**Product**
A hand-held grill basket for one whole fish. It shuts round the fish and is carried and turned by a long handle.

**Who needs it and why**
Home and garden cooks. A whole fish sticks to the grate and breaks when it is turned with tongs.

**Goals**
- Takes one whole fish up to 270 mm long, 25 to 45 mm thick and 0.8 kg.
- Grips the fish, so that it doesn't slide when the basket is turned.
- Leaves at least 80% of each side open to the fire, and lets fat drain.
- Opens out flat, so that the fish can be laid in and lifted out whole.
- Stays shut when carried and turned over, full or empty.
- Opens and shuts without tools, with no more than 50 N of hand force.
- Nothing can come off and get lost in use.

**Size and mass**
- The part over the fire fits a small grill of 350 x 200 mm.
- The handle reaches at least 200 mm beyond that part, with room for a 100 mm wide gloved hand.
- Overall length is no more than 650 mm, to fit a drawer.
- Mass is no more than 350 g.

**Use and environment**
- Up to 300 °C at the fish, with fat, salt and lemon juice.
- Used outdoors and washed by hand.
- The cook wears a grill glove.
- Must meet food-contact rules.
- No sharp ends.

**Volume and cost**
- 50,000 a year.
- A cheap product: cost decides between options that both work.

**Open**
Processes and suppliers are the designer's choice.

# The design

**What loads the basket**

The fish weighs 8 N and sits about 150 mm from the front end. The hand is far behind it, so the handle sees the largest bending. The second load is the grip on the fish, which the basket has to make for itself. Both must hold either way up, greasy and hot.

**Two wire leaves, hinged at the nose**

An open grid at low cost points to wire. I use two leaves, each a 4 mm frame with thin ribs.

The hinge could sit on a long side, but then the catch sits on the other side, over the coals. A hinge at the handle end puts the catch at the far tip, and the cook reaches across the fire. I hinge at the nose and lock on the handles. The lock is then 376 mm from the hinge and the fish about 150 mm, so the lock carries only 150/376, or 40%, of the grip.

The outline follows a fish: a narrow nose, sides bowed to 70 mm from the axis, and a neck at 299 mm where the tail lies. Over the ribs the basket is about 148 mm wide.

**Wire and finish**

Stainless wire needs no coat, but the wire itself costs more. I use low-carbon S355 wire, bright drawn to a yield of at least 500 MPa. It welds easily. The leaves get 20 µm of nickel under 0.3 µm of chromium.

**The long handle sets the frame wire**

Behind the lock only the long handle's two legs carry the load. In the middle of the hand, at 490 mm, the fish gives 8 N x 340 mm and the basket about 2.8 N x 290 mm, together 3,500 N·mm. Two 4 mm wires have a section modulus of 12.6 mm³, so the stress is 280 MPa. With 3.5 mm wire it would be about 400 MPa, which leaves too little for a fish that sticks to the grate. The frames are 4 mm.

**Ribs that make a pocket**

Each leaf has nine ribs of 2.2 mm wire, 23 mm apart. That leaves 1 - 2.2/23, or 90%, open. Each rib is a shallow V, bent by 16° and pointing away from the fish. In the middle the V stands about 11 mm clear of the frame. With two 4 mm frames between, the pocket is 30 mm deep.

Straight ribs square to the axis would let a fish slip sideways between them. These slant at 53°, and the lower grid is the upper one turned over, so the two cross and form diamonds.

A thick fish is gripped with an estimated 18 N at the lock, so 45 N at the fish. Over six ribs that is 7.5 N each, and the fish's weight adds 1.3 N. Taken as a 9 N point load on the longest rib, 162 mm between welds, this gives 363 N·mm and 350 MPa. A 1.8 mm rib would reach 630 MPa, past the yield.

The basket is nearly the same fore and aft of its widest point. Ribs 5 to 8 can therefore be ribs 4 to 1 turned end for end, and five rib lengths make all eighteen places.

**The nose bar is the hinge pin**

A separate pin or sheet clips would add pieces. Instead the lower frame's straight nose bar is the pin, and each end of the upper wire is bent into an eye round it. The eyes lie in line with the lid's sides, 37° off the long axis. Cut at that angle the 4 mm bar measures 5.0 mm along the eyes, so they are 5.4 mm high inside and longer than that.

The lid starts narrower than the lower frame, with its eyes 36 mm apart, so that they fit between the bar's corners. Until the lid is about 130° open, the corners stop them from sliding off.

**A lock with no separate spring**

A coil spring near the fire would collect fat and add a piece. A plain ring round two parallel handles would only rattle. So the short handle is itself the spring. At 312 mm it is cranked up off the long handle, and it is bent 5° higher than it sits when locked. Over the 64 mm to the ring, that is 5.6 mm to press down. I estimate that it then pushes into the ring with 25 N, and friction holds the ring. Behind the ring the tip turns up by 6°, so the ring must press it about 2 mm further to slide off.

The ring is 37 x 12 mm inside, and the handles are 33 mm wide. To open, the cook squeezes the handles and pulls the ring back. A kink in one leg of the long handle stops it there, with its front face at 410 mm. The short handle ends at about 401 mm, so the lid lifts clear. The kink makes the handle 40.4 mm wide, 3.4 mm more than the ring's opening.

The kink alone wouldn't keep the ring on, as the legs give way to a sideways squeeze of about 35 N. On greasy wire a pull of about 25 N is enough, as the kink's 36° slope then squeezes the legs by itself (35 x tan 36°). So a 34 mm brace of rib wire is welded across the legs at the kink's rear end. It lies on top of them, where it clears both the ring and the lid.

**Making 50,000 a year**

- *Frames:* CNC wire bending needs no dies at this volume. It asks for straights and true arcs. The lower frame closes with a butt weld in the middle of the nose bar, on a straight and between the eyes.
- *Ribs:* bent once at 50 mm radius and cut, with the ends deburred. All use the same bend.
- *Leaves:* 18 resistance welds each, in a jig, and two more for the brace. The ribs lie on the outer faces, where the electrodes reach, and the frames can close on each other. Each rib runs 3 to 6 mm past its weld.
- *Ring:* 3 mm wire, bent with its ends about 17 mm apart, deburred and nickel plated on a rack, as open rings would hook together in a barrel.

Nothing is bought but wire and plating.

**Order of assembly**

1. Bend the frames and butt weld the lower one.
2. Weld nine ribs to each frame, and the brace to the lower one, and deburr.
3. Plate the leaves and the ring separately, so that the coat reaches inside the eyes.
4. Hook the open eyes, with a 5 mm gap, over the nose bar and pinch them to about 1.5 mm. The lid can't be unhooked again. The pinch strains the coat by about 3.5%, so the nickel must be ductile.
5. Slide the ring, still open and 41 mm wide inside, onto the long handle and past the kink. Then pinch it until its ends butt. This strains its nickel by about 4%, so that must be ductile too.

**Check against the brief**

- *Fish length 270 mm:* met; 297 mm from nose bar to neck.
- *Grip from 25 to 45 mm:* missed at the thin end. The lock bows the leaves about 4 mm apart, so a fish under about 33 mm is shut in but not gripped. A deeper pocket suits thick fish better, but the brief asks for both. Before release the ribs must be bent less, so that the pocket is over 8 mm shallower (33 - 25); a 45 mm fish then presses harder, so the rib wire and the force on the ring must be worked out again. The model doesn't have this change yet: its ribs still have the 16° bend. The thick end is to be tested.
- *0.8 kg:* met at rest, with 280 MPa against 500. The brace's welds soften the drawn wire, perhaps to the 355 MPa of plain S355; the stress there is about 240 MPa ((8 x 290 + 2.8 x 240)/12.6). A jerk that doubles the load gives 560 MPa, or about 480 MPa at the brace, and can bend the handle slightly. That isn't solved: before release the lower frame needs thicker wire, and the eyes, the ring and the mass must be worked out again to suit. The model still has 4 mm.
- *80% open:* met, about 90% inside the frame. Fat drains through the 20.8 mm gaps between the ribs (23 - 2.2).
- *Opens flat:* met; the lid swings to 324°, well past 180°. From about 130° an eye can be pushed round a corner of the bar, and must be slid back before closing. To prevent this the bar needs a stop at each corner, which isn't in the model yet.
- *Stays shut:* to be tested. Turned over with a fish, the force on the ring may fall to about 8 N, or 4 N with the crank 1° and the ring 0.5 mm off.
- *Hand force 50 N:* to be tested; estimated 25 N to squeeze, and about 34 N (25 x 7.6/5.6) to pass the turned-up tip. On dry, worn chrome the ring slides hard unless the handles are squeezed.
- *Nothing comes off:* met for the lid by the pinched eyes; to be tested for the ring, with a 50 N pull. On greasy wire that pull wedges the ring against the legs with 69 N (50/tan 36°). The ring's upper side, up to 11.5 mm away, then sees about 790 N·mm, or 300 MPa against 500. I estimate that the ring and the braced legs together give by 1 mm, and the ring needs 3.4 mm to pass.
- *Grill 350 x 200 mm:* met, about 306 x 148 mm.
- *Handle reach 200 mm:* met, 247 mm, with about 101 mm behind the brace for the hand.
- *Length 650 mm:* met, about 553 mm.
- *Mass 350 g:* met. The frames are 209 g, the ribs 80 g, the brace 1 g, the ring 5 g and the plating about 8 g, together about 303 g.
- *300 °C, washing and food contact:* to be tested, for the coat, for nickel release and for loss of spring in the leaves.
- *No sharp ends:* free ends are deburred with a 0.3 mm chamfer; to be felt on each basket.
- *Cost:* not costed. The plated basket must be priced before release, and compared with one of unplated stainless wire.

The eyes are bent to 2.7 mm inside radius, tighter than the wire's own diameter, so each coil needs a bend test.

design.py (build123d, millimetres) builds the pieces and their assembly, and ends with product, the parts list, where each made piece names the folder of its shop programs. Its other words: bodies: what moves as one, the first standing still; joins: how the copies of a body hold; joints: a tree, each at 0 in the pose drawn; after: joints that move first; holds_by: the pair that keeps a setting, or hand, or load; stops: copies that meet at the end of a range; order: each copy with the way it comes from, and how far; show: about six seconds of the product at work; stands: false if it is held, hung or bolted down; set: formed after fitting; slack: loose by nature, but captive; carries: the load of its use; yearly: how many are made in a year; spec: the ratings, loads, sizes and flows of such a product.

FILE: design.py
"""Fish grill basket: two leaves of welded wire, hinged at the nose and locked by a ring that slides on their handles.

x runs from the nose bar toward the handles. Sizes are to the wire's centre line; heights are above the lower frame.
"""
from functools import cache
from math import cos, degrees, radians, sin, sqrt, tan

from build123d import *


MATERIAL = "structural steel S355"  # weldable low-carbon wire
TEMPER = "bright drawn, yield 500 MPa or more"
END_CHAMFER = 0.3  # free ends are deburred; butted ends stay square
SEAM = 0.2  # between the butted ends of the ring, and of the lower frame, where a butt weld closes it
WELD_UPSET = 3  # wire that this weld uses up; the frame is drawn and programmed to its welded length

# Both frames
FRAME_WIRE = 4  # a fish of 0.8 kg stresses the long handle to 280 MPa
CORNER_R = 7
SWEEP_R = 12
SHOULDER_ANGLE = 30
NECK_X = 299
HANDLE_R = 14.5

# Lower frame: flat, with a kink in its far leg that keeps the ring on
NOSE_WIDTH = 48
LOWER_NOSE_ANGLE = 30
LOWER_BOW_R = 230
LONG_HANDLE_X = 530
KINK_X = 427
KINK_LENGTH = 25
KINK_ANGLE = 36
BRACE_X = 440  # rib wire across both legs, so that the ring can't wedge them together at the kink
BRACE_LENGTH = 34

# Upper frame: flat, it lies on the lower one. The locked leaves bow 4 mm apart, more round a fish; drawn straight
EYE_SPACING = 36
UPPER_NOSE_ANGLE = 37
UPPER_BOW_R = 220
SHORT_HANDLE_X = 385
EYE_R = 4.7
EYE_PLAY = 0.4  # all round the nose bar
EYE_AHEAD = 1.5  # of the nose bar, which lies askew in it
EYE_LEAN = 10
EYE_WRAP = 205
EYE_OPEN_WRAP = 188  # until it is pinched shut
EYE_TAIL = 9

# The short handle is the lock's spring. It bears on the long one at a crank, and presses up into the ring with 25 N
CRANK_X = 312
CRANK_R = 20
CRANK_FREE = 5  # degrees further up than it sits
TIP_X = 381
TIP_ANGLE = 6  # behind the ring the tip turns up: the ring must press it down 2 mm to come off

# Ribs: both leaves have the same grid, and its ribs 5 to 8 are ribs 4 to 1 turned end for end
RIB_WIRE = 2.2
RIB_ARMS = {1: (47, 85), 2: (61, 92), 3: (73, 93), 4: (83, 89), 9: (68, 31)}  # from the ridge, fore and aft
RIB_COUNT = 9
FIRST_RIB_X = 42
RIB_PITCH = 23
RIB_SLANT = 53
RIB_BEND = 16  # the same in the lower leaf
RIB_BEND_R = 50
RIB_LIFT = 30  # from here a rib is laid on its frame
WELD_SINK = 0.03

# Locking ring: a straight-sided link, 3.4 mm shorter inside than the handle is wide at the kink.
# Drawn pinched shut; it is made with its ends about 17 mm apart, to go over the kink
RING_WIRE = 3
RING_R = 7.5
RING_SIDE = 25
RING_X = 376
STACK = 2 * sqrt((RING_R - (RING_WIRE + FRAME_WIRE) / 2) ** 2 - (HANDLE_R - RING_SIDE / 2) ** 2)  # of the handles in it
RING_FORWARD = NECK_X + RING_WIRE - RING_X
RING_BACK = KINK_X - KINK_LENGTH / 2 - RING_WIRE - RING_X
LID_SWING = 324  # until the leaves meet back to back


def bent_wire(path, diameter, butted=False):
    with BuildPart() as wire:
        with BuildSketch(Plane(path @ 0, z_dir=path % 0)):
            Circle(diameter / 2)
        sweep(path=path)
        if not butted:
            chamfer(wire.faces().filter_by(GeomType.PLANE).edges(), END_CHAMFER)
    return wire.part


def far_side(nose_width, nose_angle):
    """Corners of a frame's side: the nose, the bow where nose and shoulder lines meet, and the neck."""
    front, rear = tan(radians(nose_angle)), tan(radians(SHOULDER_ANGLE))
    x = (HANDLE_R + NECK_X * rear - nose_width / 2) / (front + rear)
    return [(0, nose_width / 2), (x, nose_width / 2 + x * front), (NECK_X, HANDLE_R)]


@cache
def lower_path():
    """One loop, whose ends are butt welded in the middle of the nose bar."""
    corners = [(0, SEAM / 2), *far_side(NOSE_WIDTH, LOWER_NOSE_ANGLE)]
    radii = [CORNER_R, LOWER_BOW_R, SWEEP_R]
    run = KINK_LENGTH / 2
    kink = [(KINK_X - run, HANDLE_R), (KINK_X, HANDLE_R + run * tan(radians(KINK_ANGLE))), (KINK_X + run, HANDLE_R)]
    end = (LONG_HANDLE_X, HANDLE_R)
    with BuildLine() as path:
        FilletPolyline(*corners, *kink, end, radius=[*radii, SWEEP_R, CORNER_R, SWEEP_R])
        JernArc(end, (1, 0), HANDLE_R, -180)
        mirror(FilletPolyline(*corners, end, radius=radii, mode=Mode.PRIVATE), about=Plane.XZ)
    return path.wire()


def make_lower_frame():
    return bent_wire(lower_path(), FRAME_WIRE, butted=True)


@cache
def upper_path(shut=True):
    """From one eye round the short handle to the other. Open, the eyes are wound a little wider and pass the nose bar."""
    corners = [*far_side(EYE_SPACING, UPPER_NOSE_ANGLE), (CRANK_X, HANDLE_R)]
    nose, bow, neck, crank = (Vector(x, y, FRAME_WIRE + EYE_PLAY * (1 - x / CRANK_X)) for x, y in corners)
    nose -= (bow - nose).normalized() * EYE_AHEAD
    rise = (Vector(RING_X, HANDLE_R, STACK) - crank) / (RING_X - CRANK_X)
    tip = crank + rise * (TIP_X - CRANK_X)
    end = tip + rise.rotate(Axis.Y, -TIP_ANGLE) * (SHORT_HANDLE_X - TIP_X)
    wrap = EYE_WRAP if shut else EYE_OPEN_WRAP
    upright = Plane(nose, x_dir=bow - nose, z_dir=(bow - nose).cross(Vector(0, 0, 1)))
    with BuildLine(upright * Rot(-EYE_LEAN, 0, 0)) as eye:
        loop = JernArc((0, 0), (-1, 0), EYE_R * EYE_WRAP / wrap, wrap)
        PolarLine(loop @ 1, EYE_TAIL, wrap - 180)
    with BuildLine() as path:
        add(eye.line)
        FilletPolyline(nose, bow, neck, crank, tip, end, radius=[UPPER_BOW_R, SWEEP_R, CRANK_R, CRANK_R])
        mirror(about=Plane.XZ)
        TangentArc(end, (end.X, -end.Y, end.Z), tangent=end - tip)
    return path.wire()


def make_upper_frame(shut=True):
    return bent_wire(upper_path(shut), FRAME_WIRE)


def rib_path(number):
    """A shallow V whose arms reach 3 to 6 mm past their welds."""
    fore, aft = RIB_ARMS[number]
    slope = radians(RIB_BEND / 2)
    with BuildLine() as path:
        FilletPolyline((-fore * cos(slope), -fore * sin(slope)), (0, 0), (aft * cos(slope), -aft * sin(slope)), radius=RIB_BEND_R)
    return path.wire()


@cache
def make_rib(number):
    return bent_wire(rib_path(number), RIB_WIRE)


def rib_at(place):
    """The rib for that place in the grid, counted from the nose."""
    return place if place in RIB_ARMS else RIB_COUNT - place


def laid_rib(place, frame):
    """That rib with its ridge up over the long axis, let down until both arms lie on the frame."""
    number = rib_at(place)
    x = FIRST_RIB_X + (place - 1) * RIB_PITCH / sin(radians(RIB_SLANT))
    upright = Pos(x, 0) * Rot(0, 0, RIB_SLANT if number == place else RIB_SLANT + 180) * Plane.XZ.location
    arms = rib_path(number).edges().filter_by(GeomType.LINE).sort_by(Axis.X)
    fore, aft = RIB_ARMS[number]
    height, tilt = RIB_LIFT, 0
    for _ in range(6):
        seat = upright * Pos(0, height) * Rot(0, 0, tilt)
        fore_gap, aft_gap = ((seat * arm).distance_to(frame) - (FRAME_WIRE + RIB_WIRE) / 2 + WELD_SINK for arm in arms)
        height -= (fore_gap * aft + aft_gap * fore) / (fore + aft)
        tilt += degrees((fore_gap - aft_gap) / (fore + aft))
    return seat * make_rib(number)


def make_brace():
    return bent_wire(Line((0, -BRACE_LENGTH / 2), (0, BRACE_LENGTH / 2)), RIB_WIRE)


def ring_path():
    """Its ends are butted in the middle of the lower side."""
    with BuildLine() as path:
        tail = Line((SEAM / 2, -RING_R), (RING_SIDE / 2, -RING_R))
        end = JernArc(tail @ 1, tail % 1, RING_R, 180)
        mirror(about=Plane.YZ)
        PolarLine(end @ 1, RING_SIDE, 180)
    return path.wire()


def make_locking_ring():
    return bent_wire(ring_path(), RING_WIRE, butted=True)


# The lower grid is the upper one turned over, so that the two cross; its deepest rib is on the floor.
PLACES = range(1, RIB_COUNT + 1)
lower_ribs = {place: Rot(180, 0, 0) * laid_rib(place, lower_path()) for place in PLACES}
upper_ribs = {place: laid_rib(place, upper_path()) for place in PLACES}
LEVEL = -min(rib.bounding_box().min.Z for rib in lower_ribs.values())

if __name__ == "__main__":
    level = Pos(0, 0, LEVEL)
    assembly = Compound(children=[
        level * make_lower_frame(),  # Lower frame-1
        level * make_upper_frame(),  # Upper frame-1
        *[level * ribs[place] for ribs in (lower_ribs, upper_ribs) for place in (1, 8)],  # Rib 1
        *[level * ribs[place] for ribs in (lower_ribs, upper_ribs) for place in (2, 7)],  # Rib 2
        *[level * ribs[place] for ribs in (lower_ribs, upper_ribs) for place in (3, 6)],  # Rib 3
        *[level * ribs[place] for ribs in (lower_ribs, upper_ribs) for place in (4, 5)],  # Rib 4
        *[level * ribs[9] for ribs in (lower_ribs, upper_ribs)],  # Rib 9
        level * Pos(BRACE_X, 0, (FRAME_WIRE + RIB_WIRE) / 2 - WELD_SINK) * make_brace(),  # Brace-1
        level * Pos(RING_X, 0, STACK / 2) * Plane.YZ.location * make_locking_ring(),  # Locking ring-1
    ])

LOWER_RIBS = ["Rib 1-1", "Rib 2-1", "Rib 3-1", "Rib 4-1", "Rib 4-2", "Rib 3-2", "Rib 2-2", "Rib 1-2", "Rib 9-1"]
UPPER_RIBS = ["Rib 1-3", "Rib 2-3", "Rib 3-3", "Rib 4-3", "Rib 4-4", "Rib 3-4", "Rib 2-4", "Rib 1-4", "Rib 9-2"]
CHROMED = {"material": MATERIAL, "finish": "chrome"}

product = {
    "name": "Fish grill basket",
    "yearly": 50000,
    "pieces": {
        "Lower frame": {"folder": "lower_frame", **CHROMED},
        "Upper frame": {"folder": "upper_frame", **CHROMED, "set": True},
        **{f"Rib {number}": {"folder": f"rib_{number}", **CHROMED} for number in RIB_ARMS},
        "Brace": {"folder": "brace", **CHROMED},
        "Locking ring": {"folder": "locking_ring", "material": MATERIAL, "finish": "nickel"}},
    "bodies": {"lower leaf": ["Lower frame-1", *LOWER_RIBS, "Brace-1"], "upper leaf": ["Upper frame-1", *UPPER_RIBS], "ring": ["Locking ring-1"]},
    # Cross-wire resistance welds, one at each end of a rib or the brace. The lower frame is butt welded to itself as well
    "joins": [[wire, "Lower frame-1", "weld"] for wire in [*LOWER_RIBS, "Brace-1"]] + [[rib, "Upper frame-1", "weld"] for rib in UPPER_RIBS],
    # The ring runs from the basket's shoulders to the kink. It hangs loose wherever the short handle doesn't press on it.
    "joints": [
        {"name": "lock", "type": "slide", "on": "lower leaf", "moves": "ring", "at": [RING_X, 0, LEVEL + STACK / 2], "axis": [1, 0, 0],
         "range": [RING_FORWARD, RING_BACK], "holds_by": ["Locking ring-1", "Upper frame-1"], "slack": True},
        {"name": "lid", "type": "hinge", "on": "lower leaf", "moves": "upper leaf", "at": [0, 0, LEVEL], "axis": [0, -1, 0],
         "range": [0, LID_SWING], "after": {"lock": RING_BACK}, "holds_by": "hand"}],
    "stops": [
        {"joint": "lock", "at": RING_FORWARD, "between": ["Locking ring-1", "Lower frame-1"]},
        {"joint": "lock", "at": RING_BACK, "between": ["Locking ring-1", "Lower frame-1"]},
        {"joint": "lid", "at": 0, "between": ["Upper frame-1", "Lower frame-1"]},
        {"joint": "lid", "at": LID_SWING, "between": ["Rib 1-3", "Rib 1-1"]}],
    # Leaves and ring are plated apart. Then the eyes are pinched shut. The ring is slid on
    # open, 41 mm wide inside, and pinched shut once it is past the kink.
    "order": [
        {"put": ["Lower frame-1"]},
        {"put": LOWER_RIBS, "from": [0, 0, -1], "travel": RIB_LIFT},
        {"put": ["Brace-1"], "from": [0, 0, 1], "travel": RIB_LIFT},
        {"group": "upper leaf", "steps": [{"put": ["Upper frame-1"]}, {"put": UPPER_RIBS, "from": [0, 0, 1], "travel": RIB_LIFT}]},
        {"put": ["@upper leaf"], "path": [[-20, 0, 0], [0, 0, 50]]},
        {"put": ["Locking ring-1"], "from": [1, 0, 0], "travel": 180}],
    "show": [
        {"move": {"lock": RING_BACK}, "seconds": 1},
        {"move": {"lid": 170}, "seconds": 2},
        {"move": {"lid": 0}, "seconds": 2},
        {"move": {"lock": 0}, "seconds": 1}],
    "carries": [{"on": LOWER_RIBS[1:-2], "newtons": 8}],  # a fish of 0.8 kg
    "stands": False,  # held by its long handle
    "spec": {"size": [550, 150, None], "grams": 300, "use": "held, outdoor, wet", "celsius": [-20, 300]},
}
